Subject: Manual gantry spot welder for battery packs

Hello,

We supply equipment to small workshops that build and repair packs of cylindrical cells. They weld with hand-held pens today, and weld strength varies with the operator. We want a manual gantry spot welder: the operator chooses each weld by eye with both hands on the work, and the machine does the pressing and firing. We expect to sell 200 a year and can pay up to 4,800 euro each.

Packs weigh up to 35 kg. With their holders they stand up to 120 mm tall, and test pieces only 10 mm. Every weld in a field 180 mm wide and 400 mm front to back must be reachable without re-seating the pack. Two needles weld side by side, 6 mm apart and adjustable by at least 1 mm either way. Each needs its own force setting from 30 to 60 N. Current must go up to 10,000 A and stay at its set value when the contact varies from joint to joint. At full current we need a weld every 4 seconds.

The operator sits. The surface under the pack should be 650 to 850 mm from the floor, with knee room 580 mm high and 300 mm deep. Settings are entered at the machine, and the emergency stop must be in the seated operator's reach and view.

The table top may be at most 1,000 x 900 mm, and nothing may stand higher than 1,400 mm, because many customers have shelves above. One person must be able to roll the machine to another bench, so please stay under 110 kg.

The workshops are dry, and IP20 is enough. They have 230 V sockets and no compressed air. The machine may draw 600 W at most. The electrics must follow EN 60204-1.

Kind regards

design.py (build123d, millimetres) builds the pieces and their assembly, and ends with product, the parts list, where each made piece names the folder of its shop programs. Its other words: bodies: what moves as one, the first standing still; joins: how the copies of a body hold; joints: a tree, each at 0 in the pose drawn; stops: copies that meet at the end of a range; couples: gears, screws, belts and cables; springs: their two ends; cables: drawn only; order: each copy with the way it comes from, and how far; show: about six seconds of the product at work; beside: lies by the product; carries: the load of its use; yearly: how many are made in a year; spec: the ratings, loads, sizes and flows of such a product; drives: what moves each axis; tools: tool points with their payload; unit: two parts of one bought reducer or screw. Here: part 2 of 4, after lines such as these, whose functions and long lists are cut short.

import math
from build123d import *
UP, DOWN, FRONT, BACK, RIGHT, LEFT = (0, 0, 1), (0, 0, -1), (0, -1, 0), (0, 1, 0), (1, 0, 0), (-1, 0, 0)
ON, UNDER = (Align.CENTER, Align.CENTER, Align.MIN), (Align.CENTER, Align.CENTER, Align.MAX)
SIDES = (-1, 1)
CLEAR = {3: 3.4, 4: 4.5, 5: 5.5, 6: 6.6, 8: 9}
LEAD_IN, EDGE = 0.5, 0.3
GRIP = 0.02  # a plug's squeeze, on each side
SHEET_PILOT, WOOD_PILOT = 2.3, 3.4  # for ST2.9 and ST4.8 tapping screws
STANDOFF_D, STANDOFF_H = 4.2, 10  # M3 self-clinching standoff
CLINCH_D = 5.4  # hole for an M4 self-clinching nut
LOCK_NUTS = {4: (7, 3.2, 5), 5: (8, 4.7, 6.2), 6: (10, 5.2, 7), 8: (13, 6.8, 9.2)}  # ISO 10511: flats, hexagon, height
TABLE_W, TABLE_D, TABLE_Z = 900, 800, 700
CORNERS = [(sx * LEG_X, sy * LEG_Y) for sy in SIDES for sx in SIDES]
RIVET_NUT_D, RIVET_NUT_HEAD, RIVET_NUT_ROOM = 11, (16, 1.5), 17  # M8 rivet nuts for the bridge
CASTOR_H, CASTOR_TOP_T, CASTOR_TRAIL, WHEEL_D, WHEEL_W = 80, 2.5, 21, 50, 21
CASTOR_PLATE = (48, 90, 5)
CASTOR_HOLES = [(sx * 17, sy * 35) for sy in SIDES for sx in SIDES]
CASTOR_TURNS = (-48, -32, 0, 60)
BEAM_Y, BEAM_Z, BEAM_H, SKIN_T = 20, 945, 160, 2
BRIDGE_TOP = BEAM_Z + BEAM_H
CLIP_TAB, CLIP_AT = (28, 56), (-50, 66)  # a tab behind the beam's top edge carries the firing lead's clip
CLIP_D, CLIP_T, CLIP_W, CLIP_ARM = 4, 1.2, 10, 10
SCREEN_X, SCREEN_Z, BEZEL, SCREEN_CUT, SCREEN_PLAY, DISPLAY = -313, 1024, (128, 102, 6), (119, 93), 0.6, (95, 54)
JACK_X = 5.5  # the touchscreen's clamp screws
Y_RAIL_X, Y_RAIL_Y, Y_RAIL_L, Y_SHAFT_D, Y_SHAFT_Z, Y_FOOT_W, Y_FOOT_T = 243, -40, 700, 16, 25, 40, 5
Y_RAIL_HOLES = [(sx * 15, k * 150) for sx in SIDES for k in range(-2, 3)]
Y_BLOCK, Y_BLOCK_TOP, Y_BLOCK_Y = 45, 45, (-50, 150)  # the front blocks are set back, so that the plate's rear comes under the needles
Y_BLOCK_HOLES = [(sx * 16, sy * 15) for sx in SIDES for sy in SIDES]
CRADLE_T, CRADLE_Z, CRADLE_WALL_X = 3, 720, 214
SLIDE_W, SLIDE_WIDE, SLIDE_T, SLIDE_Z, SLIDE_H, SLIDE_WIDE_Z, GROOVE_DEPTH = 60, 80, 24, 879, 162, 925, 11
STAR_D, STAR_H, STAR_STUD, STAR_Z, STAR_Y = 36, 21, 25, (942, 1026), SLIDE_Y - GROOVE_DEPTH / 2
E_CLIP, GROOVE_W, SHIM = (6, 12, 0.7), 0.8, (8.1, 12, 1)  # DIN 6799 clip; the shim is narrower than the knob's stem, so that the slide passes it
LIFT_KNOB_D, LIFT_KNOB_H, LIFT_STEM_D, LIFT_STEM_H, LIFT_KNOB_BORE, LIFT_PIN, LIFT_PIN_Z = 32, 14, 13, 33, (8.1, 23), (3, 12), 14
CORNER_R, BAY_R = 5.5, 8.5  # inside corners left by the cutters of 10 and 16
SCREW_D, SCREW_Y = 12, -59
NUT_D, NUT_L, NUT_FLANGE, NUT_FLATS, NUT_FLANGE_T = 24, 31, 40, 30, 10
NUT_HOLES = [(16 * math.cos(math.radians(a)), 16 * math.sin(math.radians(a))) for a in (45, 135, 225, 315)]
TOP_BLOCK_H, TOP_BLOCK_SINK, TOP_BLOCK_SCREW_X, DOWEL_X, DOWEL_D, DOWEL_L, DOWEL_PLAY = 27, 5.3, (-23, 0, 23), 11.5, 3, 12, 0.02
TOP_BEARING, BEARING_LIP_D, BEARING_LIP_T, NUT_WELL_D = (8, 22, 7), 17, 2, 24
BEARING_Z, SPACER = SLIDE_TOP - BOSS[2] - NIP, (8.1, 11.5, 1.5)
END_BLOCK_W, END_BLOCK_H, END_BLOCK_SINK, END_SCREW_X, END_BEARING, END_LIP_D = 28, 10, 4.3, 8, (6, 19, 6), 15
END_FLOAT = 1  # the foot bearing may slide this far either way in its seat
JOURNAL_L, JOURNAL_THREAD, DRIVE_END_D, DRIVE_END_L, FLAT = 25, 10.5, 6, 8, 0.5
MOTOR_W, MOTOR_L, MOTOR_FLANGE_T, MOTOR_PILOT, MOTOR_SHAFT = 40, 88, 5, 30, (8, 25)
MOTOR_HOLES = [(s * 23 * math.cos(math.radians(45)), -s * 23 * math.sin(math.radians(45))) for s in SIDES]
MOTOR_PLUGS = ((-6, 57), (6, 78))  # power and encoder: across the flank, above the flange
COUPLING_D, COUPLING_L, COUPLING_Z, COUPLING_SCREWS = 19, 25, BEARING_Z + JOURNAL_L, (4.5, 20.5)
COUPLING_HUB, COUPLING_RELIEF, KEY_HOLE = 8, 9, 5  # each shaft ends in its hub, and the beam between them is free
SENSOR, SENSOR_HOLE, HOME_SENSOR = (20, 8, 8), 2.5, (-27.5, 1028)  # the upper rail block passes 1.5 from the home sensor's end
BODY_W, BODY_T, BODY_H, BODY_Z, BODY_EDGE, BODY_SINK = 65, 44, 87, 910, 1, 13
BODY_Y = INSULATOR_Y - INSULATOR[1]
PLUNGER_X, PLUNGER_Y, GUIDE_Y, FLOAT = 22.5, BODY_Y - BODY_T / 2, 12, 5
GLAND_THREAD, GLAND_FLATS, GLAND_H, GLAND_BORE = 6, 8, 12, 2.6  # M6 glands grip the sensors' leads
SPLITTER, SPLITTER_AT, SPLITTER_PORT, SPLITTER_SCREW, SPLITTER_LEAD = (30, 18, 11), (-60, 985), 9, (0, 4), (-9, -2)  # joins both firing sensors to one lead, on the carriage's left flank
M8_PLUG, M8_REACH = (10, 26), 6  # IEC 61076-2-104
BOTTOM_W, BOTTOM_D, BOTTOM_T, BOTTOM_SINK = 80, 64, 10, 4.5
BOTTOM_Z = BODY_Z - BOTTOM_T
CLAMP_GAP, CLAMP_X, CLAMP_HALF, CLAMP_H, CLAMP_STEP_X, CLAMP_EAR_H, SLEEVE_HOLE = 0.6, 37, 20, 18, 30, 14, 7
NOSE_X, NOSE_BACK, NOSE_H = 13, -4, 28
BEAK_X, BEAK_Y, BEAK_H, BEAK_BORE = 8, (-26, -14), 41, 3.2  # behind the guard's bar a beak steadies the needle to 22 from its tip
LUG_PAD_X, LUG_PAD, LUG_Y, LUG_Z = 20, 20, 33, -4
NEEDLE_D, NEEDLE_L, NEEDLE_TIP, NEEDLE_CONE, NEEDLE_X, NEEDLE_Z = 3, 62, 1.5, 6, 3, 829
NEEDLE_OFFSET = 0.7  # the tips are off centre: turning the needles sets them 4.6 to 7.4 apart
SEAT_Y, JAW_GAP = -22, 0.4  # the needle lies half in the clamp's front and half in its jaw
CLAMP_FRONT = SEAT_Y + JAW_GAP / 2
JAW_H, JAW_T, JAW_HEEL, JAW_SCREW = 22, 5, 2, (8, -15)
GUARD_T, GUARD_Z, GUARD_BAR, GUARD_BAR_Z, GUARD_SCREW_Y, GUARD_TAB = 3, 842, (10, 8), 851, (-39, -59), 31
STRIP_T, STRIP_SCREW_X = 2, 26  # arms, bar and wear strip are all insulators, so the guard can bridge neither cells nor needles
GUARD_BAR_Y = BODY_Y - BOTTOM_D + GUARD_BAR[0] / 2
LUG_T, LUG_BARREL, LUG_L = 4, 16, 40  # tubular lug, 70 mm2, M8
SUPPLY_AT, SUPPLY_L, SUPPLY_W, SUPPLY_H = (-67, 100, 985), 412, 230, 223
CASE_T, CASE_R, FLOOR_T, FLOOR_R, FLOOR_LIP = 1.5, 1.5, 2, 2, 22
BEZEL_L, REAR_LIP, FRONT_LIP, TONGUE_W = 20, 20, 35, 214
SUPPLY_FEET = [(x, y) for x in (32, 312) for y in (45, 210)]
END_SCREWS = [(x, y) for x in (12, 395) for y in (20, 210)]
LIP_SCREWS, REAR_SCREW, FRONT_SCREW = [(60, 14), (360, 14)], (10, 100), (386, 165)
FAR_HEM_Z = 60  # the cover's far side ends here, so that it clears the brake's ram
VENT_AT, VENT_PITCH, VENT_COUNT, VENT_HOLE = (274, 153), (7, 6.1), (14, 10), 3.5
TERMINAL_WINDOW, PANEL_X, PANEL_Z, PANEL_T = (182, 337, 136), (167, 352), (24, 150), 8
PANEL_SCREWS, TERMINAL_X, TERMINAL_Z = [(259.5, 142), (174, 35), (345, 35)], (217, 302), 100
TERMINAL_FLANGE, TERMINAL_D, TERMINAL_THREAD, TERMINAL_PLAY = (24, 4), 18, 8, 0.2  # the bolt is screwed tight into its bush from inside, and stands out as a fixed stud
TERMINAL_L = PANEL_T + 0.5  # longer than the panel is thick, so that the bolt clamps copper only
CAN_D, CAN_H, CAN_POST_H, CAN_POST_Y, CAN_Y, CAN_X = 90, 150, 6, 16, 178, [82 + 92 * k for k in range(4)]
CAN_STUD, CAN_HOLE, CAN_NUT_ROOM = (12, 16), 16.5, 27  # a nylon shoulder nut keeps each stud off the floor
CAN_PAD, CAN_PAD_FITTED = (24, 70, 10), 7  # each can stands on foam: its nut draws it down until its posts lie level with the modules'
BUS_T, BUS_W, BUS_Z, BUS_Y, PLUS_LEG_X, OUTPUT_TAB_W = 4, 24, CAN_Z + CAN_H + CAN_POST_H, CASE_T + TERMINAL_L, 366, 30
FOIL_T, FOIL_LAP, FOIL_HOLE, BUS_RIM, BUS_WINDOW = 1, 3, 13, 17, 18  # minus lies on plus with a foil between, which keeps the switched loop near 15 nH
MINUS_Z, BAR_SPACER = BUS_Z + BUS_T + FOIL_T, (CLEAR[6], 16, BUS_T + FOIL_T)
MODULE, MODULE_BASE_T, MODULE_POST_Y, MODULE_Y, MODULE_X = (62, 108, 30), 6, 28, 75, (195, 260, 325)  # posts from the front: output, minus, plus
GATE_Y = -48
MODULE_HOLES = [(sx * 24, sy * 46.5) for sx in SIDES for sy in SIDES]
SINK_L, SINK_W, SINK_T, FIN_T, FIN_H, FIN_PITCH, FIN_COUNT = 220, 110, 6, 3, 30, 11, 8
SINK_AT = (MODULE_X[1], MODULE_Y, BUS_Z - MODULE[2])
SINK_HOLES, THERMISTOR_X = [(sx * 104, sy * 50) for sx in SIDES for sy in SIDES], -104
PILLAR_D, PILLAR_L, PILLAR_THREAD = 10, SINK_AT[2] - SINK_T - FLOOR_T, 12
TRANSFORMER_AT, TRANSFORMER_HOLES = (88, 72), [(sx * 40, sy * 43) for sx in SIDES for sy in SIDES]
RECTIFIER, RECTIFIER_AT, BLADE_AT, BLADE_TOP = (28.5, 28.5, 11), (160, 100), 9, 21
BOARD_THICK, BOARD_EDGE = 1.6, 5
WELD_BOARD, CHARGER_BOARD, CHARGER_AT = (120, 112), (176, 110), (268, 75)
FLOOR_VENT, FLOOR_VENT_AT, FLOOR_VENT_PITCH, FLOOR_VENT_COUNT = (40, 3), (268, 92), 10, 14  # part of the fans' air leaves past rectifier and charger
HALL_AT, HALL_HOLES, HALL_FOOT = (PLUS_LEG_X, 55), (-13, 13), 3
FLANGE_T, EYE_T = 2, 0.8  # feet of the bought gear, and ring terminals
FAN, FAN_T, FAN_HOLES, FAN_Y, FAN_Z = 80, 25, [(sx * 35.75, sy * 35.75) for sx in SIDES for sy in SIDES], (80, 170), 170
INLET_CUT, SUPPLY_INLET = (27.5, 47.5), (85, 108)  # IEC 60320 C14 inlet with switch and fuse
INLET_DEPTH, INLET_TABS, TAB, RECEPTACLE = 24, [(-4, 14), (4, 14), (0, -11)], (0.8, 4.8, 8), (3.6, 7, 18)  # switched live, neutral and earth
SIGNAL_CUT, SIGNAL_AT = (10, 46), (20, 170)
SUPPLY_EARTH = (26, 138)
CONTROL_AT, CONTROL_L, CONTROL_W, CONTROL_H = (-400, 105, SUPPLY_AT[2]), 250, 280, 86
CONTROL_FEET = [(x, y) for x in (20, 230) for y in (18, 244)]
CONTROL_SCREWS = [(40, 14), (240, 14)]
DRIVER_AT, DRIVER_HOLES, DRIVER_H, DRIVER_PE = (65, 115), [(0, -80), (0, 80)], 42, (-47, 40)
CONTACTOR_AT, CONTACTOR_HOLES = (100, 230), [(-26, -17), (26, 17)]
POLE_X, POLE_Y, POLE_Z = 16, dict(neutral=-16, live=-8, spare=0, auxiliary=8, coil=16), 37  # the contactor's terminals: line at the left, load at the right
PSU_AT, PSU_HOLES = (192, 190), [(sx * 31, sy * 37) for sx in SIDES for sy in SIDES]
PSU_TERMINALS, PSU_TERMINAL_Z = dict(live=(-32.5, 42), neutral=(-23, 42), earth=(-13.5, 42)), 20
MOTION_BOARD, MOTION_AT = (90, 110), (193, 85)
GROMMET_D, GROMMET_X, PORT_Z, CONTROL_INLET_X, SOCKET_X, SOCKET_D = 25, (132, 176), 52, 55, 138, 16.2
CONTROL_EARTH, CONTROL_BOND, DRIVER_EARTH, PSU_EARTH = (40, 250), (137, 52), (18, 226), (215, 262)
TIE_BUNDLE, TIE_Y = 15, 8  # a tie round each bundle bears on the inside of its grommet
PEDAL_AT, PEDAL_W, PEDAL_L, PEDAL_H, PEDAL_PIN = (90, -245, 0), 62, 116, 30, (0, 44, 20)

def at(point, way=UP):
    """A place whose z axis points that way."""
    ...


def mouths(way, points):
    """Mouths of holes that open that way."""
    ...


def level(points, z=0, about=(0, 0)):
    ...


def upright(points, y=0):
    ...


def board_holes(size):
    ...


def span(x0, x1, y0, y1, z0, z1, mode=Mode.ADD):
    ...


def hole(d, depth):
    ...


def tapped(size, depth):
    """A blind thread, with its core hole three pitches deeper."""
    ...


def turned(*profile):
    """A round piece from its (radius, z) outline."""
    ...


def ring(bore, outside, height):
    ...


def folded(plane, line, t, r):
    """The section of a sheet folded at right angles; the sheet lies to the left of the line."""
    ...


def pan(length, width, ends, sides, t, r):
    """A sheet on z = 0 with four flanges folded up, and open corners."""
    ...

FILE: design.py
def make_right_needle_clamp():
    pad = LUG_Y + LUG_PAD / 2
    with BuildPart() as piece:
        with BuildSketch(Plane.XY.offset(-CLAMP_EAR_H)) as outline:
            Polygon((CLAMP_GAP, CLAMP_FRONT), (CLAMP_X, CLAMP_FRONT), (CLAMP_X, pad), (LUG_PAD_X, pad), (LUG_PAD_X, CLAMP_HALF), (CLAMP_GAP, CLAMP_HALF), align=None)
            fillet(outline.vertices().sort_by_distance((LUG_PAD_X, CLAMP_HALF, 0))[0], CORNER_R)
        extrude(amount=CLAMP_EAR_H)
        span(CLAMP_GAP, CLAMP_STEP_X, CLAMP_FRONT, CLAMP_HALF, -CLAMP_H, 0)
        span(CLAMP_GAP, NOSE_X, CLAMP_FRONT, NOSE_BACK, -NOSE_H, 0)
        span(CLAMP_GAP, BEAK_X, *BEAK_Y, -BEAK_H, -NOSE_H)
        with BuildSketch():  # the lug's face, 20 x 20 with an M8 thread
            add(outline.sketch_local)
            with Locations((CLAMP_X / 2, pad)):
                Rectangle(2 * CLAMP_X, LUG_PAD, align=(Align.CENTER, Align.MAX), mode=Mode.INTERSECT)
        extrude(amount=LUG_Z + LUG_PAD / 2)
        with mouths(RIGHT, [(CLAMP_X, LUG_Y, LUG_Z)]):
            hole(8, CLAMP_X - LUG_PAD_X)
        with mouths(UP, [(PLUNGER_X, s * GUIDE_Y, 0) for s in SIDES]):
            hole(SLEEVE_HOLE, CLAMP_H)
        with mouths(DOWN, [(NEEDLE_X, SEAT_Y, -BEAK_H)]):  # the needle's half-round seat, and its way through the beak
            hole(NEEDLE_D, BEAK_H)
            hole(BEAK_BORE, BEAK_H - NOSE_H + 2)
        with mouths(FRONT, [(JAW_SCREW[0], CLAMP_FRONT, JAW_SCREW[1])]):
            tapped(4, 12)
    return piece.part


def make_left_needle_clamp():
    with BuildPart() as piece:
        add(mirror(make_right_needle_clamp(), Plane.YZ, mode=Mode.PRIVATE))
    return piece.part


def make_needle_jaw():
    """It rests on its heel, and its screw presses the groove on the needle. The clamp's face lies at z = 0, the screw at the origin."""
    inner, outer = CLAMP_GAP - JAW_SCREW[0], NOSE_X - JAW_SCREW[0]
    with BuildPart() as piece:
        span(inner, outer, -JAW_H / 2, JAW_H / 2, JAW_GAP, JAW_T)
        span(outer - JAW_HEEL, outer, -JAW_H / 2, JAW_H / 2, 0, JAW_GAP)
        with mouths(FRONT, [(NEEDLE_X - JAW_SCREW[0], -JAW_H / 2, JAW_GAP / 2)]):
            hole(NEEDLE_D, JAW_H)
        with mouths(UP, [(0, 0, JAW_T)]):
            hole(CLEAR[4], JAW_T)
    return piece.part


GUARD_ARM_HOLES = [(y, BOTTOM_T / 2) for y in GUARD_SCREW_Y] + [(GUARD_BAR_Y - BODY_Y, GUARD_BAR_Z + GUARD_BAR[1] / 2 - BOTTOM_Z)]


def make_guard_arm():
    front, leg, low = -BOTTOM_D, GUARD_BAR[0] - BOTTOM_D, GUARD_Z - BOTTOM_Z
    with BuildPart() as piece:
        with BuildSketch() as outline:
            Polygon((front, low), (leg, low), (leg, 0), (front + GUARD_TAB, 0), (front + GUARD_TAB, BOTTOM_T), (front, BOTTOM_T), align=None)
            fillet(outline.vertices(), 3)
            with Locations(*GUARD_ARM_HOLES):
                Circle(CLEAR[3] / 2, mode=Mode.SUBTRACT)
        extrude(amount=GUARD_T)
    return piece.part


def make_guard_bar():
    with BuildPart() as piece:
        Box(BOTTOM_W, *GUARD_BAR, align=ON)
        with Locations(*[at((way[0] * BOTTOM_W / 2, 0, GUARD_BAR[1] / 2), way) for way in (LEFT, RIGHT)]):
            tapped(3, 7)
        with mouths(DOWN, [(s * STRIP_SCREW_X, 0, 0) for s in SIDES]):  # tapped M3
            hole(3, GUARD_BAR[1])
    return piece.part


def make_guard_strip():
    with BuildPart() as piece:
        with BuildSketch():
            RectangleRounded(BOTTOM_W - 1, GUARD_BAR[0], 1)
            with GridLocations(2 * STRIP_SCREW_X, 1, 2, 1):
                Circle(CLEAR[3] / 2, mode=Mode.SUBTRACT)
        extrude(amount=STRIP_T)
    return piece.part


# Weld supply

PILLARS = level(SINK_HOLES, 0, SINK_AT) + level(board_holes(WELD_BOARD), 0, TRANSFORMER_AT)
CHARGER_HOLES = level(board_holes(CHARGER_BOARD), 0, CHARGER_AT)
FAR_LIP_SCREWS = [((a + b) / 2, FAR_HEM_Z + FLOOR_LIP - 8) for a, b in (CAN_X[:2], CAN_X[2:])]  # their points lie between the cans
NEAR_SCREWS, FAR_SCREWS = [*LIP_SCREWS, REAR_SCREW, FRONT_SCREW, *PANEL_SCREWS], [*FAR_LIP_SCREWS, REAR_SCREW, FRONT_SCREW]
VENTS = [(VENT_AT[0] + (i + j % 2 / 2) * VENT_PITCH[0], VENT_AT[1] + j * VENT_PITCH[1]) for i in range(VENT_COUNT[0]) for j in range(VENT_COUNT[1])]
SUPPLY_NUTS = level([SUPPLY_EARTH, RECTIFIER_AT]) + level(TRANSFORMER_HOLES, 0, TRANSFORMER_AT)  # clinched under the floor
END_W, END_MID = SUPPLY_W - 2 * CASE_T, (SUPPLY_W / 2, SUPPLY_H / 2 - CASE_T)


def make_supply_base():
    near, far, start = CASE_T, SUPPLY_W - CASE_T, REAR_LIP + 2
    with BuildPart() as piece:
        extrude(folded(Plane.YZ.offset(start), [(near, FLOOR_LIP), (near, 0), (far, 0), (far, FAR_HEM_Z + FLOOR_LIP)], FLOOR_T, FLOOR_R), amount=SUPPLY_L - FRONT_LIP - 2 - start, dir=RIGHT)
        span(3.5, SUPPLY_L - 3.5, (SUPPLY_W - TONGUE_W) / 2, (SUPPLY_W + TONGUE_W) / 2, 0, FLOOR_T)
        for d, points in ((CAN_HOLE, [(x, CAN_Y, 0) for x in CAN_X]), (CLEAR[4], PILLARS), (STANDOFF_D, CHARGER_HOLES), (SHEET_PILOT, level(END_SCREWS)), (CLINCH_D, level(SUPPLY_FEET) + SUPPLY_NUTS)):
            with mouths(DOWN, points):
                hole(d, FLOOR_T)
        for way, points in ((FRONT, upright(LIP_SCREWS, near)), (BACK, upright(FAR_LIP_SCREWS, far))):
            with mouths(way, points):
                hole(SHEET_PILOT, FLOOR_T)
        with BuildSketch():
            with Locations(FLOOR_VENT_AT):
                with GridLocations(FLOOR_VENT_PITCH, 1, FLOOR_VENT_COUNT, 1):
                    SlotOverall(*FLOOR_VENT, rotation=90)
        extrude(amount=FLOOR_T, mode=Mode.SUBTRACT)
    return piece.part


def make_capacitor_pad():
    return ring(*CAN_PAD)


def make_supply_cover():
    x0, x1, top = TERMINAL_WINDOW
    with BuildPart() as piece:
        extrude(folded(Plane.YZ, [(SUPPLY_W, FAR_HEM_Z), (SUPPLY_W, SUPPLY_H), (0, SUPPLY_H), (0, 0)], CASE_T, CASE_R), amount=SUPPLY_L - BEZEL_L, dir=RIGHT)
        span(x0, x1, 0, CASE_T, 0, top, Mode.SUBTRACT)
        with mouths(FRONT, upright(VENTS)):
            hole(VENT_HOLE, CASE_T)
        for way, points in ((FRONT, upright(NEAR_SCREWS)), (BACK, upright(FAR_SCREWS, SUPPLY_W))):
            with mouths(way, points):
                hole(CLEAR[3], CASE_T)
    return piece.part


def end_panel(lip, screw_depth, screw_z, floor_depth):
    """An end of the supply's case, about its middle, with its flanges toward +z."""
    with BuildPart() as piece:
        add(pan(END_W, SUPPLY_H, lip, lip, CASE_T, CASE_R))
        with mouths(RIGHT, [(END_W / 2, screw_z - END_MID[1], screw_depth)]):
            hole(SHEET_PILOT, END_W)
        with mouths(FRONT, [(y - END_MID[0], -SUPPLY_H / 2, floor_depth) for _, y in END_SCREWS[:2]]):
            hole(CLEAR[3], CASE_T)
    return piece.part


def make_supply_front_panel():
    return end_panel(FRONT_LIP, SUPPLY_L - FRONT_SCREW[0], FRONT_SCREW[1], SUPPLY_L - END_SCREWS[-1][0])


def make_supply_rear_panel():
    with BuildPart() as piece:
        add(end_panel(REAR_LIP, *REAR_SCREW, END_SCREWS[0][0]))
        with BuildSketch():
            with Locations((-END_MID[0], -END_MID[1])):
                with Locations(*[(y, FAN_Z) for y in FAN_Y]):  # finger-proof grilles
                    for k in range(-4, 5):
                        with Locations((0, 8 * k)):
                            SlotOverall(2 * math.sqrt((FAN / 2 - 3) ** 2 - (8 * k) ** 2), 5)
                    with Locations(*FAN_HOLES):
                        Circle(CLEAR[5] / 2)
                with Locations(SUPPLY_INLET):
                    RectangleRounded(*INLET_CUT, 1, rotation=90)
                with Locations(SIGNAL_AT):
                    Rectangle(*SIGNAL_CUT)
        extrude(amount=CASE_T, mode=Mode.SUBTRACT)
    return piece.part


def make_terminal_panel():
    with BuildPart() as piece:
        span(*PANEL_X, 0, PANEL_T, *PANEL_Z)
        with mouths(FRONT, [(x, 0, TERMINAL_Z) for x in TERMINAL_X]):
            hole(TERMINAL_D + TERMINAL_PLAY, PANEL_T)
        with mouths(FRONT, upright(PANEL_SCREWS)):
            hole(SHEET_PILOT, PANEL_T)
    return piece.part


def make_terminal_bush():
    (flange, t), body, bore = TERMINAL_FLANGE, TERMINAL_D / 2, TERMINAL_THREAD / 2
    return turned((bore, t), (bore, -TERMINAL_L), (body - LEAD_IN, -TERMINAL_L), (body, LEAD_IN - TERMINAL_L), (body, 0), (flange / 2, 0), (flange / 2, t))


CAN_PLUS_Y, CAN_MINUS_Y, MODULE_PLUS_Y = CAN_Y - CAN_POST_Y, CAN_Y + CAN_POST_Y, MODULE_Y + MODULE_POST_Y
MINUS_BOLTS = [(x, MODULE_Y) for x in MODULE_X] + [(x, CAN_MINUS_Y) for x in CAN_X]
PLUS_BOLTS = [(x, MODULE_PLUS_Y) for x in MODULE_X] + [(x, CAN_PLUS_Y) for x in CAN_X]  # the last screw of each bar takes the charger's lead
OUTPUT_BOLTS = [(x, MODULE_Y - MODULE_POST_Y) for x in MODULE_X]


def bus_drop(x, width, reach):
    """The part of a bus bar that turns down behind the terminal panel."""
    return folded(Plane.YZ.offset(x - width / 2), [(reach, BUS_T), (BUS_Y, BUS_T), (BUS_Y, TERMINAL_Z - BUS_W / 2 - BUS_Z)], BUS_T, BUS_T)


def bus_plate(front, right, back, lap=0):
    """The outline that the two plates and their foil share: along the cans, and forward over the modules."""
    left, neck, step = CAN_X[0] - BUS_RIM - lap, MODULE_X[0] - BUS_RIM - lap, CAN_PLUS_Y - BUS_RIM - lap
    return [(left, back), (left, step), (neck, step), (neck, front), (right, front), (right, back)]


def make_minus_bar():
    half, right = BUS_W / 2, MODULE_X[-1] + BUS_RIM
    with BuildPart() as piece:
        with BuildSketch() as outline:
            Polygon(*bus_plate(MODULE_Y - half, right, CAN_MINUS_Y + half), align=None)
            with Locations((right, CAN_MINUS_Y)):  # tongue to the last can
                Rectangle(CAN_X[-1] + half - right, BUS_W, align=(Align.MIN, Align.CENTER))
            fillet(outline.vertices(), 3)
            with Locations(*MINUS_BOLTS):
                Circle(CLEAR[6] / 2, mode=Mode.SUBTRACT)
            with Locations(*PLUS_BOLTS[:-1]):  # room round the plus bar's screws
                Circle(BUS_WINDOW / 2, mode=Mode.SUBTRACT)
        extrude(amount=BUS_T)
    return piece.part


def make_bar_foil():
    reach = BUS_W / 2 + FOIL_LAP
    with BuildPart() as piece:
        with BuildSketch():
            Polygon(*bus_plate(MODULE_PLUS_Y - reach, MODULE_X[-1] + BUS_RIM + FOIL_LAP, CAN_PLUS_Y + reach, FOIL_LAP), align=None)
            with Locations(*PLUS_BOLTS[:-1]):
                Circle(FOIL_HOLE / 2, mode=Mode.SUBTRACT)
        extrude(amount=FOIL_T)
    return piece.part


def make_bar_spacer():
    return ring(*BAR_SPACER)


def make_plus_bar():
    half, z = BUS_W / 2, TERMINAL_Z - BUS_Z
    with BuildPart() as piece:
        with BuildSketch():
            Polygon(*bus_plate(MODULE_PLUS_Y - half, PLUS_LEG_X + half, CAN_PLUS_Y + half), align=None)
        extrude(amount=BUS_T)
        extrude(bus_drop(PLUS_LEG_X, BUS_W, MODULE_PLUS_Y), amount=BUS_W, dir=RIGHT)
        span(TERMINAL_X[1] - half, PLUS_LEG_X, BUS_Y, BUS_Y + BUS_T, z - half, z + half)
        with mouths(DOWN, level(PLUS_BOLTS)):
            hole(CLEAR[6], BUS_T)
        with mouths(DOWN, level([(0, dy) for dy in HALL_HOLES], 0, HALL_AT)):  # tapped M3
            hole(3, BUS_T)
        with mouths(FRONT, [(TERMINAL_X[1], BUS_Y, z)]):
            hole(CLEAR[8], BUS_T)
    return piece.part


def make_output_bar():
    half, y = BUS_W / 2, OUTPUT_BOLTS[0][1]
    with BuildPart() as piece:
        extrude(bus_drop(TERMINAL_X[0], OUTPUT_TAB_W, y), amount=OUTPUT_TAB_W, dir=RIGHT)
        span(MODULE_X[0] - half, MODULE_X[-1] + half, y - half, y + half, 0, BUS_T)
        with mouths(DOWN, level(OUTPUT_BOLTS)):
            hole(CLEAR[6], BUS_T)
        with mouths(FRONT, [(TERMINAL_X[0], BUS_Y, TERMINAL_Z - BUS_Z)]):
            hole(CLEAR[8], BUS_T)
    return piece.part


MODULE_SCREWS = [(x - SINK_AT[0] + dx, dy) for x in MODULE_X for dx, dy in MODULE_HOLES]


def make_heat_sink():
    with BuildPart() as piece:
        with BuildSketch(Plane.YZ):
            Rectangle(SINK_W, SINK_T, align=(Align.CENTER, Align.MAX))
            with GridLocations(FIN_PITCH, 1, FIN_COUNT, 1):
                Rectangle(FIN_T, SINK_T + FIN_H, align=(Align.CENTER, Align.MAX))
        extrude(amount=SINK_L / 2, both=True)
        for d, points in ((5, MODULE_SCREWS), (3, [(THERMISTOR_X, 0)]), (CLEAR[4], SINK_HOLES)):  # tapped M5 and M3, and clear for M4
            with mouths(UP, level(points)):
                hole(d, SINK_T)
    return piece.part


def make_pillar():
    with BuildPart() as piece:
        Cylinder(PILLAR_D / 2, PILLAR_L, align=ON)
        chamfer(piece.edges().filter_by(GeomType.CIRCLE), EDGE)
        with Locations(at((0, 0, 0), DOWN), at((0, 0, PILLAR_L))):
            tapped(4, PILLAR_THREAD)
    return piece.part


def circuit_board(size, hole_d):
    with BuildPart() as piece:
        with BuildSketch():
            Rectangle(*size)
            with Locations(*board_holes(size)):
                Circle(hole_d / 2, mode=Mode.SUBTRACT)
        extrude(amount=BOARD_THICK)
    return piece.part


def make_weld_board():
    return circuit_board(WELD_BOARD, 4.3)


def make_charger_board():
    return circuit_board(CHARGER_BOARD, 3.2)


def make_motion_board():
    return circuit_board(MOTION_BOARD, 3.2)


# Control box

MOTION_HOLES = level(board_holes(MOTION_BOARD), 0, MOTION_AT)
GEAR_SCREWS = level(DRIVER_HOLES, 0, DRIVER_AT) + level(CONTACTOR_HOLES, 0, CONTACTOR_AT)
CONTROL_NUTS = level([CONTROL_EARTH, CONTROL_BOND, DRIVER_EARTH, PSU_EARTH]) + GEAR_SCREWS  # clinched under the floor


def make_control_tray():
    with BuildPart() as piece:
        with Locations((CONTROL_L / 2, CONTROL_W / 2)):
            add(pan(CONTROL_L - 2 * CASE_T, CONTROL_W, FLOOR_LIP, CONTROL_H - CASE_T, FLOOR_T, FLOOR_R))
        for d, points in ((CLEAR[3], level(PSU_HOLES, 0, PSU_AT)), (STANDOFF_D, MOTION_HOLES), (CLINCH_D, level(CONTROL_FEET) + CONTROL_NUTS)):
            with mouths(DOWN, points):
                hole(d, FLOOR_T)
        with mouths(LEFT, [(0, y, z) for y, z in CONTROL_SCREWS]):
            hole(SHEET_PILOT, CONTROL_L)
        with mouths(FRONT, [(x, 0, PORT_Z) for x in GROMMET_X]):
            hole(GROMMET_D, FLOOR_T)
        with BuildSketch(Plane.XZ.offset(-CONTROL_W)):
            with Locations((CONTROL_INLET_X, PORT_Z)):
                RectangleRounded(*INLET_CUT, 1)
            with Locations((SOCKET_X, PORT_Z)):  # GX16 socket
                Circle(SOCKET_D / 2)
        extrude(amount=FLOOR_T, mode=Mode.SUBTRACT)
    return piece.part


def make_control_cover():
    with BuildPart() as piece:
        extrude(folded(Plane.XZ, [(CONTROL_L, 0), (CONTROL_L, CONTROL_H), (0, CONTROL_H), (0, 0)], CASE_T, CASE_R), amount=CONTROL_W, dir=BACK)
        with BuildSketch(Plane.YZ):  # vents in both sides
            with Locations((CONTROL_W / 2, CONTROL_H / 2)):
                with GridLocations(16, 1, 12, 1):
                    SlotOverall(36, 4, rotation=90)
            with Locations(*CONTROL_SCREWS):
                Circle(CLEAR[3] / 2)
        extrude(amount=CONTROL_L, mode=Mode.SUBTRACT)
    return piece.part


# Bought: fasteners, with the face that bears on the work at z = 0


def screw(d, length, head, socket):
    """head: its outline from the bearing face up; socket: across flats and depth."""
    tip, top = min(0.12 * d, 0.6), head[-1][1]
    with BuildPart() as piece:
        add(turned((0, -length), (d / 2 - tip, -length), (d / 2, tip - length), (d / 2, 0), *head, (0, top)))
        with BuildSketch(Plane.XY.offset(top)):
            RegularPolygon(socket[0] / 2, 6, major_radius=False)
        extrude(amount=-socket[1], mode=Mode.SUBTRACT)
    return piece.part


def make_cap_screw(d, length):
    r, key = {3: (2.75, 2.5), 4: (3.5, 3), 5: (4.25, 4), 6: (5, 5), 8: (6.5, 6)}[d]
    return screw(d, length, [(r, 0), (r, 0.9 * d), (r - 0.09 * d, d)], (key, 0.55 * d))


def make_button_screw(d, length):
    r, key = {3: (2.85, 2), 4: (3.8, 2.5), 5: (4.75, 3), 6: (5.25, 4), 8: (7, 5)}[d]
    return screw(d, length, [(r, 0), (r, 0.08 * d), (0.85 * r, 0.3 * d), (0.5 * r, 0.55 * d)], (key, 0.35 * d))


def make_set_screw(d, length):
    return screw(d, length, [(d / 3, 0)], (d / 2, d / 2))

def make_tapping_screw(d, length):
    r, h = 0.95 * d, 0.83 * d
    with BuildPart() as piece:
        add(turned((0, -length), (0.1 * d, -length), (d / 2, 0.8 * d - length), (d / 2, 0), (r, 0), (r, 0.55 * h), (0.66 * r, h), (0, h)))
        with Locations((0, 0, h)):
            for turn in (0, 90):
                Box(d, 0.2 * d, h, rotation=(0, 0, turn), mode=Mode.SUBTRACT)
    return piece.part


def hexagon(flats, height, bore=0):
    with BuildPart() as piece:
        with BuildSketch():
            RegularPolygon(flats / 2, 6, major_radius=False)
            if bore:
                Circle(bore / 2, mode=Mode.SUBTRACT)
        extrude(amount=height)
    return piece.part


def make_lock_nut(d):
    flats, body, height = LOCK_NUTS[d]
    with BuildPart() as piece:
        add(hexagon(flats, body, d))
        add(turned((d / 2, body), (0.47 * flats, body), (0.47 * flats, height - 0.5), (0.4 * flats, height), (d / 2, height)))
    return piece.part


def make_clinch_nut():
    return turned((2, 2), (2, -0.9), (CLINCH_D / 2, -0.9), (CLINCH_D / 2, 0), (3.95, 0), (3.95, 2))


def make_hex_bolt(d, length):
    with BuildPart() as piece:
        add(hexagon(13, 5.3))
        Cylinder(d / 2, length, align=UNDER)
        chamfer(piece.edges().sort_by(Axis.Z)[0], 0.6)
    return piece.part


def make_dowel():
    with BuildPart() as piece:
        Cylinder(DOWEL_D / 2, DOWEL_L, align=ON)
        chamfer(piece.edges().filter_by(GeomType.CIRCLE), EDGE)
    return piece.part


def make_spring_pin():
    d, length = LIFT_PIN
    with BuildPart() as piece:
        Cylinder(d / 2, length)
        chamfer(piece.edges().filter_by(GeomType.CIRCLE), EDGE)
        Cylinder(0.3 * d, length, mode=Mode.SUBTRACT)
        span(-0.06 * d, 0.06 * d, -d, 0, -length, length, Mode.SUBTRACT)
    return piece.part


def make_e_clip():
    groove, outside, t = E_CLIP
    with BuildPart() as piece:
        add(ring(groove, outside, t))
        span(0, outside, -0.44 * groove, 0.44 * groove, 0, t, Mode.SUBTRACT)
    return piece.part


def make_rivet_nut():
    head, t = RIVET_NUT_HEAD
    return turned((4.5, t), (4.5, -8.5), (4, -8.5), (4, -16.5), (RIVET_NUT_D / 2, -16.5), (RIVET_NUT_D / 2, 0), (head / 2, 0), (head / 2, t))


# Bought: castor, from the top of its plate, trailing toward +x

AXLE = (CASTOR_TRAIL, 0, WHEEL_D / 2 - CASTOR_H)
FORK_W, FORK_T, FORK_Z = WHEEL_W + 9, 2.5, -12
AXLE_D, RIVET_D, RIVET_HEAD, BRAKE_RIVETS = 8, 4, (7, 1.5), [(x, 0, FORK_Z - 15) for x in (25, 39)]


def make_castor_top():
    with BuildPart() as piece:
        with BuildSketch():
            RectangleRounded(*CASTOR_PLATE[:2], 5)
            with Locations(*CASTOR_HOLES):
                Circle(CLEAR[6] / 2, mode=Mode.SUBTRACT)
        extrude(amount=-CASTOR_TOP_T)
        add(turned((0, -1), (22, -1), (22, -5), (20, -7), (5, -7), (5, -15), (8, -15), (8, -17), (0, -17)))  # upper race and king pin
    return piece.part


def make_castor_fork():
    with BuildPart() as piece:
        with BuildSketch(Plane.XZ):
            with Locations((AXLE[0], AXLE[2])):
                Circle(9)
            with Locations((0, FORK_Z - 3)):
                Rectangle(42, 6)
            with Locations((38, FORK_Z - 14)):
                Circle(7)
            make_hull()
        extrude(amount=FORK_W / 2, both=True)
        span(-30, 50, FORK_T - FORK_W / 2, FORK_W / 2 - FORK_T, -CASTOR_H, FORK_Z - FORK_T, Mode.SUBTRACT)
        add(turned((0, FORK_Z - FORK_T), (14, FORK_Z - FORK_T), (22, FORK_Z), (22, -9), (20, -7), (0, -7)))  # lower race
        with mouths(UP, [(0, 0, 0)]):
            hole(10.2, 16)
        with BuildSketch(Plane.XZ):  # brake pedal
            Polygon((30, FORK_Z - 5), (50, FORK_Z - 6), (76, FORK_Z - 20), (73, FORK_Z - 24), (60, FORK_Z - 26), (46, FORK_Z - 13), (30, FORK_Z - 9), align=None)
        extrude(amount=FORK_W / 2 - 1, both=True)
        with Locations(at(AXLE, BACK)):
            Cylinder(AXLE_D / 2, FORK_W, mode=Mode.SUBTRACT)
        with mouths(BACK, BRAKE_RIVETS):
            Cylinder(RIVET_D / 2, FORK_W, mode=Mode.SUBTRACT)
    return piece.part


def make_castor_axle():
    with BuildPart() as piece:
        Cylinder(AXLE_D / 2, FORK_W)
        with Locations(*[at((0, 0, way[2] * FORK_W / 2), way) for way in (UP, DOWN)]):  # head and nut
            add(hexagon(10, 4))
    return piece.part


def make_castor_rivet():
    (head, t), half = RIVET_HEAD, FORK_W / 2
    end = [(0, half + t), (head / 2 - 1, half + t), (head / 2, half), (RIVET_D / 2, half)]
    return turned(*end, *[(r, -z) for r, z in end[::-1]])


def make_castor_wheel():
    with BuildPart() as piece:
        Cylinder(WHEEL_D / 2, WHEEL_W)
        fillet(piece.edges().filter_by(GeomType.CIRCLE), 6)
        Cylinder(WHEEL_D / 2 - 9, WHEEL_W, mode=Mode.SUBTRACT)
    return piece.part


def make_castor_hub():
    r, w, boss = WHEEL_D / 2 - 9, WHEEL_W / 2, FORK_W / 2 - FORK_T - 0.2
    return turned((4.1, -boss), (8, -boss), (9, -w), (r, -w), (r, w), (9, w), (8, boss), (4.1, boss))


# Bought: guides


def make_y_rail_support():
    half = Y_FOOT_W / 2
    with BuildPart() as piece:
        with BuildSketch(Plane.XZ):
            Polygon((6, 0), (half, 0), (half, Y_FOOT_T), (9.3, Y_FOOT_T), (4, 19), (-4, 19), (-9.3, Y_FOOT_T), (-half, Y_FOOT_T), (-half, 0), (-6, 0), (-2, 10), (2, 10), align=None)
            with Locations((0, Y_SHAFT_Z)):
                Circle(Y_SHAFT_D / 2, mode=Mode.SUBTRACT)
        extrude(amount=Y_RAIL_L / 2, both=True)
        with mouths(DOWN, level(Y_RAIL_HOLES)):
            hole(CLEAR[5], Y_FOOT_T)
    return piece.part


def make_y_rail_shaft():
    with BuildPart() as piece:
        Cylinder(Y_SHAFT_D / 2, Y_RAIL_L)
        with Locations(at((0, 0, -Y_RAIL_L / 2), DOWN), at((0, 0, Y_RAIL_L / 2))):
            hole(5, 12)
    return piece.part


def make_y_block():
    top, half = Y_BLOCK_TOP - Y_SHAFT_Z, Y_BLOCK / 2
    with BuildPart() as piece:
        with BuildSketch(Plane.XZ):
            Polygon((-half, top), (-half, 11), (2 - half, 9), (2 - half, -13), (-11, -13), (-5.2, -5), (5.2, -5), (11, -13), (half - 2, -13), (half - 2, 9), (half, 11), (half, top), align=None)
            Circle(Y_SHAFT_D / 2 + 0.03, mode=Mode.SUBTRACT)
        extrude(amount=half, both=True)
        with mouths(UP, level(Y_BLOCK_HOLES, top)):
            hole(5, 12)
    return piece.part


def make_buffer(d, length, stud, stud_length):
    return turned((0, -stud_length), (stud / 2, -stud_length), (stud / 2, 0), (d / 2, 0), (d / 2, length - 1), (d / 2 - 1, length), (0, length))


def rail_section(rail, play=0):
    w, n, h = rail["w"] / 2 + play, rail["waist"] / 2 + play, rail["h"]
    half = [(w, -play), (w, 0.45 * h), (n, 0.58 * h), (n, 0.68 * h), (w, 0.8 * h), (w, h + play)]
    with BuildSketch(Plane.YZ) as section:
        Polygon(*half, *[(-y, z) for y, z in half[::-1]], align=None)
    return section.sketch


def make_profile_rail(rail, length, holes):
    with BuildPart() as piece:
        extrude(rail_section(rail), amount=length / 2, both=True)
        with mouths(UP, [(x, 0, rail["h"]) for x in holes]):
            hole(rail["hole"], rail["h"])
            hole(rail["head"], rail["sink"])
    return piece.part


def block_holes(block):
    return [(sx * block["along"] / 2, sy * block["across"] / 2, block["h"]) for sx in SIDES for sy in SIDES]


def make_profile_block(rail, block):
    with BuildPart() as piece:
        with Locations((0, 0, block["gap"])):
            Box(block["steel"], block["w"], block["h"] - block["gap"], align=ON)
            Box(block["length"], block["w"] - 1, block["h"] - block["gap"] - 1, align=ON)  # end caps with wipers
        extrude(rail_section(rail, 0.05), amount=block["length"], both=True, mode=Mode.SUBTRACT)
        with mouths(UP, block_holes(block)):
            hole(block["thread"], block["deep"])
    return piece.part


# Bought: Z drive


def make_ball_screw():
    """From its shoulder under the fixed bearings."""
    r, journal, end, foot, low = SCREW_D / 2, TOP_BEARING[0] / 2, DRIVE_END_D / 2, END_BEARING[0] / 2, SLIDE_Z - END_FLOAT - BEARING_Z
    top, tip = JOURNAL_L + DRIVE_END_L, low - END_BEARING[2] - 1
    with BuildPart() as piece:
        add(turned((0, tip), (foot - 0.5, tip), (foot, tip + 0.5), (foot, low), (4.7, low), (4.7, low + 2), (r, low + 3), (r, 0), (journal, 0),
                   (journal, JOURNAL_L - 0.5), (journal - 0.5, JOURNAL_L), (end, JOURNAL_L), (end, top - 0.3), (end - 0.3, top), (0, top)))
        span(-end, end, -end, FLAT - end, JOURNAL_L + 2, top, Mode.SUBTRACT)
    return piece.part


def make_ball_nut():
    with BuildPart() as piece:
        with BuildSketch():
            Circle(NUT_FLANGE / 2)
            Rectangle(NUT_FLANGE, NUT_FLATS, mode=Mode.INTERSECT)
            with Locations(*NUT_HOLES):
                Circle(CLEAR[4] / 2, mode=Mode.SUBTRACT)
        extrude(amount=NUT_FLANGE_T)
        Cylinder(NUT_D / 2 - 0.01, NUT_L - NUT_FLANGE_T, align=UNDER)
        chamfer(piece.edges().sort_by(Axis.Z)[0], 0.8)
        Cylinder(SCREW_D / 2 + 0.2, 2 * NUT_L, mode=Mode.SUBTRACT)
    return piece.part


def make_inner_ring(bore, outside, width):
    return ring(bore, bore + 0.32 * (outside - bore), width)


def make_outer_ring(bore, outside, width):
    inside, r = (bore + 0.32 * (outside - bore)) / 2 + 0.05, outside / 2
    return turned((inside, 0.3), (r - 2, 0.3), (r - 2, 0), (r - 0.3, 0), (r, 0.3), (r, width - 0.3), (r - 0.3, width), (r - 2, width), (r - 2, width - 0.3), (inside, width - 0.3))


def make_coupling():
    with BuildPart() as piece:
        add(ring(DRIVE_END_D, COUPLING_D, COUPLING_L))
        with mouths(UP, [(0, 0, COUPLING_L)]):
            hole(MOTOR_SHAFT[0], COUPLING_HUB)
        with Locations((0, 0, COUPLING_L / 2)):
            Cylinder(COUPLING_RELIEF / 2, COUPLING_L - 2 * COUPLING_HUB, mode=Mode.SUBTRACT)
        with Locations(*[(0, 0, z) for z in (10.2, 12.2, 14.2)]):  # the beam's cuts
            add(ring(COUPLING_D - 3, COUPLING_D, 0.6), mode=Mode.SUBTRACT)
        with mouths(FRONT, [(0, -COUPLING_D / 2, z) for z in COUPLING_SCREWS]):
            hole(3, COUPLING_D / 2)
    return piece.part


def make_motor_case():
    half = MOTOR_W / 2
    with BuildPart() as piece:
        Box(MOTOR_W, MOTOR_W, MOTOR_L, align=ON)
        chamfer(piece.edges().filter_by(Axis.Z), 2)
        chamfer(piece.faces().sort_by(Axis.Z)[-1].edges(), 1)
        for z in (MOTOR_FLANGE_T + 17, 48, 68):  # joints between stator, brake and encoder cap
            with BuildSketch(Plane.XY.offset(z)):
                Rectangle(MOTOR_W, MOTOR_W)
                RectangleRounded(MOTOR_W - 1, MOTOR_W - 1, 4, mode=Mode.SUBTRACT)
            extrude(amount=0.6, mode=Mode.SUBTRACT)
        with BuildSketch(Plane.XY.offset(MOTOR_FLANGE_T)):  # room for the flange screws and their key
            with Locations(*[(x * 1.2, y * 1.2) for x, y in MOTOR_HOLES]):
                RectangleRounded(14.5, 14.5, 4)
        extrude(amount=MOTOR_L, mode=Mode.SUBTRACT)
        Cylinder(MOTOR_PILOT / 2 - 0.02, 2.5, align=UNDER)
        with mouths(DOWN, level(MOTOR_HOLES)):
            hole(CLEAR[4], MOTOR_FLANGE_T)
        with mouths(DOWN, [(0, 0, -2.5)]):
            hole(MOTOR_SHAFT[0] + 0.1, 42.5)
        for y, z in MOTOR_PLUGS:  # keyed sockets
            span(-half - 4, -half + 1, y - 6, y + 6, z - 7, z + 7)
    return piece.part


def make_motor_shaft():
    d, length = MOTOR_SHAFT
    with BuildPart() as piece:
        add(turned((0, -length), (d / 2 - 0.4, -length), (d / 2, 0.4 - length), (d / 2, 39.9), (0, 39.9)))
        span(-d, d, -d, FLAT - d / 2, -length, -6, Mode.SUBTRACT)
    return piece.part


def make_motor_plug():
    with BuildPart() as piece:
        span(-13, 4, -7.5, 7.5, -8, 8)
        span(0, 4, GRIP - 6, 6 - GRIP, GRIP - 7, 7 - GRIP, Mode.SUBTRACT)
        chamfer(piece.edges().filter_by(Axis.Y).group_by(Axis.X)[0], 2)
        with Locations((-8.5, 0, -8)):
            Cylinder(3.5, 3, align=UNDER)
    return piece.part


def make_sensor():
    """Its lead leaves at -x. The home sensor senses from its +x end, a firing sensor from its top, 4 from that end."""
    with BuildPart() as piece:
        Box(*SENSOR, align=ON)
        chamfer(piece.edges().filter_by(Axis.X), 0.6)
        with mouths(DOWN, [(-SENSOR_HOLE, 0, 0)]):
            hole(3.2, SENSOR[2])
    return piece.part


def make_lead_gland():
    with BuildPart() as piece:
        add(hexagon(GLAND_FLATS, 3))
        with Locations((0, 0, 4.5)):  # cap nut
            add(hexagon(GLAND_FLATS, GLAND_H - 7))
        with Locations((0, 0, -GLAND_THREAD)):
            Cylinder(3, GLAND_THREAD + GLAND_H, align=ON)
        Cylinder(GLAND_BORE / 2, 2 * GLAND_H, mode=Mode.SUBTRACT)
    return piece.part


def make_splitter():
    """It lies on z = 0 with its two ports toward -y; the lead leaves along z."""
    w, h, t = SPLITTER
    with BuildPart() as piece:
        with BuildSketch():
            RectangleRounded(w, h, 1.5)
        extrude(amount=t)
        with Locations((*SPLITTER_LEAD, t)):
            Cone(3.5, 3, 6, align=ON)
        with mouths(FRONT, [(s * SPLITTER_PORT, -h / 2, t / 2) for s in SIDES]):
            hole(8, M8_REACH + 1)
        with mouths(UP, [(*SPLITTER_SCREW, t)]):
            hole(CLEAR[3], t)
    return piece.part


def make_sensor_plug():
    r, length = M8_PLUG[0] / 2, M8_PLUG[1]
    return turned((0, -M8_REACH), (4, -M8_REACH), (4, 0), (r, 0), (r, 5), (r - 1, 5), (r - 1, 7), (r, 7), (r, length - 6), (2.5, length), (0, length))


def make_p_clip():
    """The lead runs along y over the origin; the screw is at +x."""
    r, end = CLIP_D / 2 + CLIP_T, CLIP_ARM + CLIP_W / 2
    with BuildPart() as piece:
        span(0, end, -CLIP_W / 2, CLIP_W / 2, 0, 2 * CLIP_T)
        with Locations(at((0, 0, r), BACK)):
            Cylinder(r, CLIP_W)
            Cylinder(CLIP_D / 2, CLIP_W, mode=Mode.SUBTRACT)
        with mouths(DOWN, [(CLIP_ARM, 0, 0)]):
            hole(4.4, r)
    return piece.part


def make_needle():
    with BuildPart() as piece:
        with BuildSketch():
            with Locations((NEEDLE_OFFSET, 0)):
                Circle(NEEDLE_TIP / 2)
        with BuildSketch(Plane.XY.offset(NEEDLE_CONE)):
            Circle(NEEDLE_D / 2)
        loft()
        with Locations((0, 0, NEEDLE_CONE)):
            Cylinder(NEEDLE_D / 2, NEEDLE_L - NEEDLE_CONE, align=ON)
    return piece.part


def make_star_knob():
    with BuildPart() as piece:
        with BuildSketch(Plane.XY.offset(STAR_H / 2)) as star:
            Circle(STAR_D / 2)
            with PolarLocations(0.56 * STAR_D, 6, 30):
                Circle(0.15 * STAR_D, mode=Mode.SUBTRACT)
            fillet(star.vertices(), 2)
        extrude(amount=STAR_H / 2)
        chamfer(piece.faces().sort_by(Axis.Z)[-1].edges(), 1)
        Cone(8, 9, STAR_H / 2, align=ON)
        Cylinder(3, STAR_STUD, align=UNDER)
        chamfer(piece.edges().sort_by(Axis.Z)[0], 0.6)
    return piece.part


def make_cable_lug():
    """Its palm lies on z = 0 round the bolt; the barrel points to +x."""
    with BuildPart() as piece:
        with BuildSketch():
            Circle(LUG_PAD / 2)
            Rectangle(18, LUG_PAD, align=(Align.MIN, Align.CENTER))
            Circle(4.2, mode=Mode.SUBTRACT)
        extrude(amount=LUG_T)
        with Locations(at((14, 0, LUG_BARREL / 2), RIGHT)):
            Cylinder(LUG_BARREL / 2, LUG_L - 14, align=ON)
    return piece.part


# Bought: operator's controls


def make_screen_case():
    w, h = (v - SCREEN_PLAY for v in SCREEN_CUT)
    with BuildPart() as piece:
        with BuildSketch():
            RectangleRounded(*BEZEL[:2], 4)
        extrude(amount=BEZEL[2])
        chamfer(piece.faces().sort_by(Axis.Z)[-1].edges(), 1.5)
        with BuildSketch():
            RectangleRounded(w, h, 2)
        extrude(amount=-30)
        with Locations((0, 0, BEZEL[2])):
            Box(*DISPLAY, 2, align=UNDER, mode=Mode.SUBTRACT)
            Box(BEZEL[0] - 16, BEZEL[1] - 20, 0.6, align=UNDER, mode=Mode.SUBTRACT)  # the front foil lies sunk in the frame
        for s in SIDES:  # slots for the clamps
            span(s * (w / 2 - 3), s * w / 2, -5, 5, -18, -14, Mode.SUBTRACT)
        span(20, 45, -30, -20, -34, -30)  # socket for 24 V and RS485
    return piece.part


def make_screen_glass():
    with BuildPart() as piece:
        Box(*DISPLAY, 1, align=ON)
    return piece.part


def make_screen_clamp():
    """It hooks into the case at -x; its jack screw bears on the back of the beam face."""
    with BuildPart() as piece:
        span(0, 10, -6, 6, -20, -10)
        span(-3, 0, -5, 5, -18, -14)
        with mouths(DOWN, [(JACK_X, 0, -20)]):
            hole(4, 10)
    return piece.part


def make_stop_body():
    return turned((0, -13), (11, -13), (11, 0), (14.75, 0), (14.75, 10), (13.75, 11), (9.1, 11), (9.1, 5), (0, 5))


def make_stop_head():
    with BuildPart() as piece:
        with Locations((0, 0, 20)):
            Cylinder(20, 19, align=ON)
        fillet(piece.edges().sort_by(Axis.Z)[-1], 9)
        with Locations((0, 0, 10)):
            Cylinder(9, 11, align=ON)
    return piece.part


def make_stop_contacts():
    """The fixing ring with its two normally closed blocks."""
    with BuildPart() as piece:
        add(turned((11, -SKIN_T), (11, -13.5), (0, -13.5), (0, -19), (14.5, -19), (14.5, -SKIN_T)))
        with Locations((0, 0, -19)):
            with GridLocations(10, 1, 2, 1):
                Box(9.7, 38, 28, align=UNDER)
    return piece.part


def make_pedal_base():
    with BuildPart() as piece:
        with BuildSketch():
            RectangleRounded(PEDAL_W - 4, PEDAL_L, 7)
        extrude(amount=3)
        span(6 - PEDAL_W / 2, PEDAL_W / 2 - 6, 14 - PEDAL_L / 2, PEDAL_L / 2, 3, 12)
        span(2.2 - PEDAL_W / 2, PEDAL_W / 2 - 2.2, PEDAL_PIN[1] - 6, PEDAL_L / 2 - 7, 3, PEDAL_PIN[2] + 4)
        with Locations(at(PEDAL_PIN, RIGHT)):
            Cylinder(2, PEDAL_W + 2)
        with Locations(at((0, PEDAL_L / 2, 8), BACK)):
            Cylinder(4.5, 8, align=ON)
    return piece.part


def make_pedal_treadle():
    toe, heel = -PEDAL_L / 2, PEDAL_L / 2 - 2
    with BuildPart() as piece:
        with BuildSketch(Plane.YZ) as side:
            Polygon((toe, 12), (heel, 9), (heel, PEDAL_H), (toe + 30, PEDAL_H), (toe, PEDAL_H - 9), align=None)
            fillet([v for v in side.vertices() if v.Y > 20], 4)
        extrude(amount=PEDAL_W / 2, both=True)
        with BuildSketch(Plane.YZ):
            Polygon((toe + 2, 0), (heel + 1, 0), (heel + 1, PEDAL_H - 4), (toe + 30, PEDAL_H - 3), (toe + 2, PEDAL_H - 11), align=None)
        extrude(amount=PEDAL_W / 2 - 2, both=True, mode=Mode.SUBTRACT)
        with Locations(at(PEDAL_PIN, RIGHT)):
            Cylinder(2.1, PEDAL_W, mode=Mode.SUBTRACT)
        with Locations(*[(0, y, PEDAL_H) for y in range(-22, 30, 10)]):  # tread ribs
            Box(PEDAL_W - 10, 3, 1.6)
    return piece.part


# Bought: electrical gear


def make_inlet(panel):
    w, h = INLET_CUT
    with BuildPart() as piece:
        with BuildSketch():
            RectangleRounded(31, 51.5, 2)
        extrude(amount=3)
        with BuildSketch():
            RectangleRounded(w - 0.4, h - 0.4, 2)
        extrude(amount=-INLET_DEPTH)
        span(-12, 12, -21.5, -5.5, -13, 3, Mode.SUBTRACT)  # the connector's well
        span(-12, 12, -3.5, 4, 3, 4)  # fuse drawer
        with BuildSketch(Plane.XZ.offset(-14)):  # rocker
            Polygon((-9, 2), (9, 2), (9, 7), (0, 4.5), (-9, 4), align=None)
        extrude(amount=6, both=True)
        with Locations(*level(INLET_TABS, -INLET_DEPTH)):
            Box(*TAB, align=UNDER)
        with Locations((0, 1, -INLET_DEPTH)):  # cover over the links from connector and fuse to the switch
            Box(w - 6, 14, 4, align=UNDER)
        for s in SIDES:  # snaps
            with BuildSketch(Plane.XZ):
                Polygon((s * (w / 2 - 0.5), -panel), (s * (w / 2 + 0.5), -panel), (s * (w / 2 - 0.5), -panel - 6), align=None)
            extrude(amount=4, both=True)
    return piece.part


def make_receptacle():
    """It sleeves its tab down to the root; the wire leaves toward -z."""
    with BuildPart() as piece:
        Box(*RECEPTACLE, align=UNDER)
        Box(TAB[0] - 2 * GRIP, TAB[1] - 2 * GRIP, TAB[2] + 1, align=UNDER, mode=Mode.SUBTRACT)
    return piece.part


def make_cord_connector():
    """Angled C13 connector, in the inlet's coordinates; the cord leaves toward -y."""
    with BuildPart() as piece:
        span(-12 - GRIP, 12 + GRIP, -21.5 - GRIP, GRIP - 5.5, -13, 5)
        span(-13, 13, -28, -4.5, 5, 32)
        with Locations(at((0, -28, 22), FRONT)):
            Cone(7, 5, 16, align=ON)
    return piece.part


def make_mains_plug():
    """It lies on the floor, its pins toward -y."""
    with BuildPart() as piece:
        with BuildSketch():
            Polygon((-17, 0), (17, 0), (17, 14), (7, 34), (-7, 34), (-17, 14), align=None)
        extrude(amount=22)
        chamfer(piece.edges().filter_by(Axis.Z), 2)
        with Locations((-8, -9, 7), (8, -9, 7), (0, -9, 16)):
            Box(1.5, 18, 6)
    return piece.part


def make_pedal_socket():
    return turned((0, -7.5), (8, -7.5), (8, 0), (9.5, 0), (9.5, 2.5), (8, 2.5), (8, 11.5), (6.5, 11.5), (6.5, 1), (0, 1))


def make_pedal_plug():
    return turned((0, 1), (6.4, 1), (6.4, 11.5), (8, 11.5), (8, 4.5), (9.5, 4.5), (9.5, 14), (8.5, 14), (8.5, 30), (5, 34), (5, 40), (0, 40))


def make_grommet():
    with BuildPart() as piece:
        with Locations((0, 0, 1), (0, 0, -FLOOR_T - 1)):
            Cylinder(GROMMET_D / 2 + 3, 2)
        fillet(piece.edges().filter_by(GeomType.CIRCLE), 0.8)
        Cylinder(GROMMET_D / 2, FLOOR_T, align=UNDER)
        Cylinder(9.5, 10, mode=Mode.SUBTRACT)
    return piece.part


def make_cable_tie():
    r = TIE_BUNDLE / 2
    with BuildPart() as piece:
        Cylinder(r + 1.3, 4.8)
        span(-4, 4, r, r + 5.6, -3.95, 3.95)
        Cylinder(r, 8, mode=Mode.SUBTRACT)
    return piece.part


def make_signal_terminal():
    w, h = SIGNAL_CUT
    with BuildPart() as piece:
        Box(w + 4, h + 4, 5, align=ON)
        Box(w - 0.3, h - 0.3, 12, align=UNDER)
        with Locations(*[(0, 5.08 * (k - 3.5), 5) for k in range(8)]):
            Box(4, 3.5, 6, mode=Mode.SUBTRACT)
        for s in SIDES:  # snaps
            with BuildSketch(Plane.XZ):
                Polygon((s * (w / 2 - 0.5), -CASE_T), (s * (w / 2 + 0.4), -CASE_T), (s * (w / 2 - 0.5), -CASE_T - 5), align=None)
            extrude(amount=4, both=True)
    return piece.part


def make_fan():
    with BuildPart() as piece:
        with BuildSketch(Plane.XY, Plane.XY.offset(FAN_T - 4)):
            RectangleRounded(FAN, FAN, 4)
        extrude(amount=4)
        Cylinder(FAN / 2 - 0.2, FAN_T, align=ON)
        Cylinder(FAN / 2 - 2, FAN_T, align=ON, mode=Mode.SUBTRACT)
        with mouths(DOWN, level(FAN_HOLES)):
            hole(3.8, FAN_T)
        with Locations((0, 0, FAN_T)):
            Cylinder(17.5, FAN_T - 1, align=UNDER)
            for turn in (0, 90):
                Box(FAN - 2, 4, 3, rotation=(0, 0, turn), align=UNDER)
        with Locations((0, 0, 11)):
            with PolarLocations(26, 7):
                Box(19, 18, 1.2, rotation=(45, 0, 0))
    return piece.part


def make_capacitor():
    with BuildPart() as piece:
        Cylinder(CAN_D / 2, CAN_H, align=ON)
        chamfer(piece.edges().filter_by(GeomType.CIRCLE), 2)
        Cylinder(CAN_STUD[0] / 2, CAN_STUD[1], align=UNDER)
        with Locations(*[(0, s * CAN_POST_Y, CAN_H + CAN_POST_H) for s in SIDES]):
            Cylinder(8.5, CAN_POST_H, align=UNDER)
            hole(6, 10)
    return piece.part


def make_capacitor_nut():
    with BuildPart() as piece:
        add(hexagon(17, 13))
        Cylinder(12, 3, align=ON)
        Cylinder(8, 1.5, align=UNDER)
        Cylinder(CAN_STUD[0] / 2, 2 * CAN_STUD[1], mode=Mode.SUBTRACT)
    return piece.part


MODULE_POSTS = [(0, k * MODULE_POST_Y, MODULE[2]) for k in (-1, 0, 1)]


def make_mosfet_module():
    w, length, h = MODULE
    with BuildPart() as piece:
        Box(w, length, MODULE_BASE_T, align=ON)
        Box(w - 2, 80, h - 6, align=ON)
        with mouths(DOWN, level(MODULE_HOLES)):
            hole(CLEAR[5], MODULE_BASE_T)
        with Locations(*MODULE_POSTS):
            Box(24, 18, 6, align=UNDER)
            hole(6, 10)
        with Locations((0, GATE_Y)):  # gate socket
            Box(8, 6, h - 6, align=ON)
    return piece.part


def make_transformer():
    with BuildPart() as piece:
        span(-32, 32, -57, 57, FLANGE_T, 97)  # EI 114 core
        with BuildSketch(Plane.XY.offset(22)):  # windings
            RectangleRounded(96, 74, 14)
        extrude(amount=55)
        span(-46, 46, -48, 48, 0, FLANGE_T)  # feet
        with mouths(DOWN, level(TRANSFORMER_HOLES)):
            hole(CLEAR[4], FLANGE_T)
    return piece.part


def make_rectifier():
    with BuildPart() as piece:
        Box(*RECTIFIER, align=ON)
        fillet(piece.edges().filter_by(Axis.Z), 2)
        with GridLocations(2 * BLADE_AT, 2 * BLADE_AT, 2, 2):
            Box(0.8, 6.3, BLADE_TOP, align=ON)
        with mouths(DOWN, [(0, 0, 0)]):
            hole(CLEAR[4], RECTIFIER[2])
    return piece.part


def make_hall_sensor():
    with BuildPart() as piece:
        Box(18, 34, HALL_FOOT, align=ON)
        Box(18, 16, 12, align=ON)
        with mouths(DOWN, [(0, y, 0) for y in HALL_HOLES]):
            hole(CLEAR[3], HALL_FOOT)
    return piece.part


def make_ring_terminal(size):
    """Its barrel points to +y."""
    neck = max(7, size + 2)
    with BuildPart() as piece:
        with BuildSketch():
            Circle(size)
            Rectangle(4, neck + 2, align=(Align.CENTER, Align.MIN))
            Circle(size / 2 + 0.15, mode=Mode.SUBTRACT)
        extrude(amount=EYE_T)
        with Locations(at((0, neck, 2.2), BACK)):
            Cylinder(2.2, 10, align=ON)
    return piece.part


def make_servo_driver():
    with BuildPart() as piece:
        Box(110, 150, DRIVER_H, align=ON)
        with mouths(UP, [(*DRIVER_PE, DRIVER_H)]):  # earth screw in its chassis
            hole(4, 8)
        Box(30, 170, FLANGE_T, align=ON)
        with mouths(DOWN, level(DRIVER_HOLES)):
            hole(CLEAR[4], FLANGE_T)
        with Locations(*[(55, y, 24) for y in (-55, -25, 10, 50)]):  # plugs: motor, encoder, control, mains
            Box(16, 22, 14)
        with Locations((-5, 0, DRIVER_H)):
            with GridLocations(1, 12, 1, 10):
                Box(60, 4, 3, mode=Mode.SUBTRACT)
    return piece.part


def make_contactor():
    with BuildPart() as piece:
        Box(60, 45, FLANGE_T, align=ON)
        Box(42, 45, 40, align=ON)
        Box(22, 45, 57, align=ON)
        with mouths(DOWN, level(CONTACTOR_HOLES)):
            hole(CLEAR[4], FLANGE_T)
        with mouths(UP, [(s * POLE_X, y, POLE_Z + 3) for s in SIDES for y in POLE_Y.values()]):
            hole(6, 3)
    return piece.part


def make_power_supply():
    with BuildPart() as piece:
        Box(82, 99, 3, align=ON)
        span(-41, 41, -49.5, 32.5, 0, 30)
        span(-38, 11, 32.5, 47.5, 0, PSU_TERMINAL_Z)  # covered screw terminals
        with mouths(DOWN, level(PSU_HOLES)):
            hole(3, 2.6)
    return piece.part


# Where things stand

FLANGE_Z, RAIL_Z = TABLE_Z + Y_BLOCK_TOP + CRADLE_T, CRADLE_Z + CRADLE_T
SHAFT_Z, AXIS_AT = TABLE_Z + Y_SHAFT_Z, (0, SCREW_Y)
HEAD_AT, HEAD_TOP = (0, PLUNGER_Y), BODY_Z + BODY_H
CASTORS = [Pos(x, y, CASTOR_H) for x, y in CORNERS]
FORKS = [place * Rot(0, 0, turn) for place, turn in zip(CASTORS, CASTOR_TURNS)]
WHEELS = [place * at(AXLE, BACK) for place in FORKS]
SHAFT_ENDS = [at((sx * Y_RAIL_X, Y_RAIL_Y + way[1] * Y_RAIL_L / 2, SHAFT_Z), way) for way in (FRONT, BACK) for sx in SIDES]
SCREEN = at((SCREEN_X, BEAM_Y, SCREEN_Z), FRONT)
SCREEN_CLAMPS = [SCREEN * Rot(0, 0, turn) * Pos((SCREEN_CUT[0] - SCREEN_PLAY) / 2, 0) for turn in (180, 0)]
LEAD_CLIP = Pos(*CLIP_AT, BRIDGE_TOP)
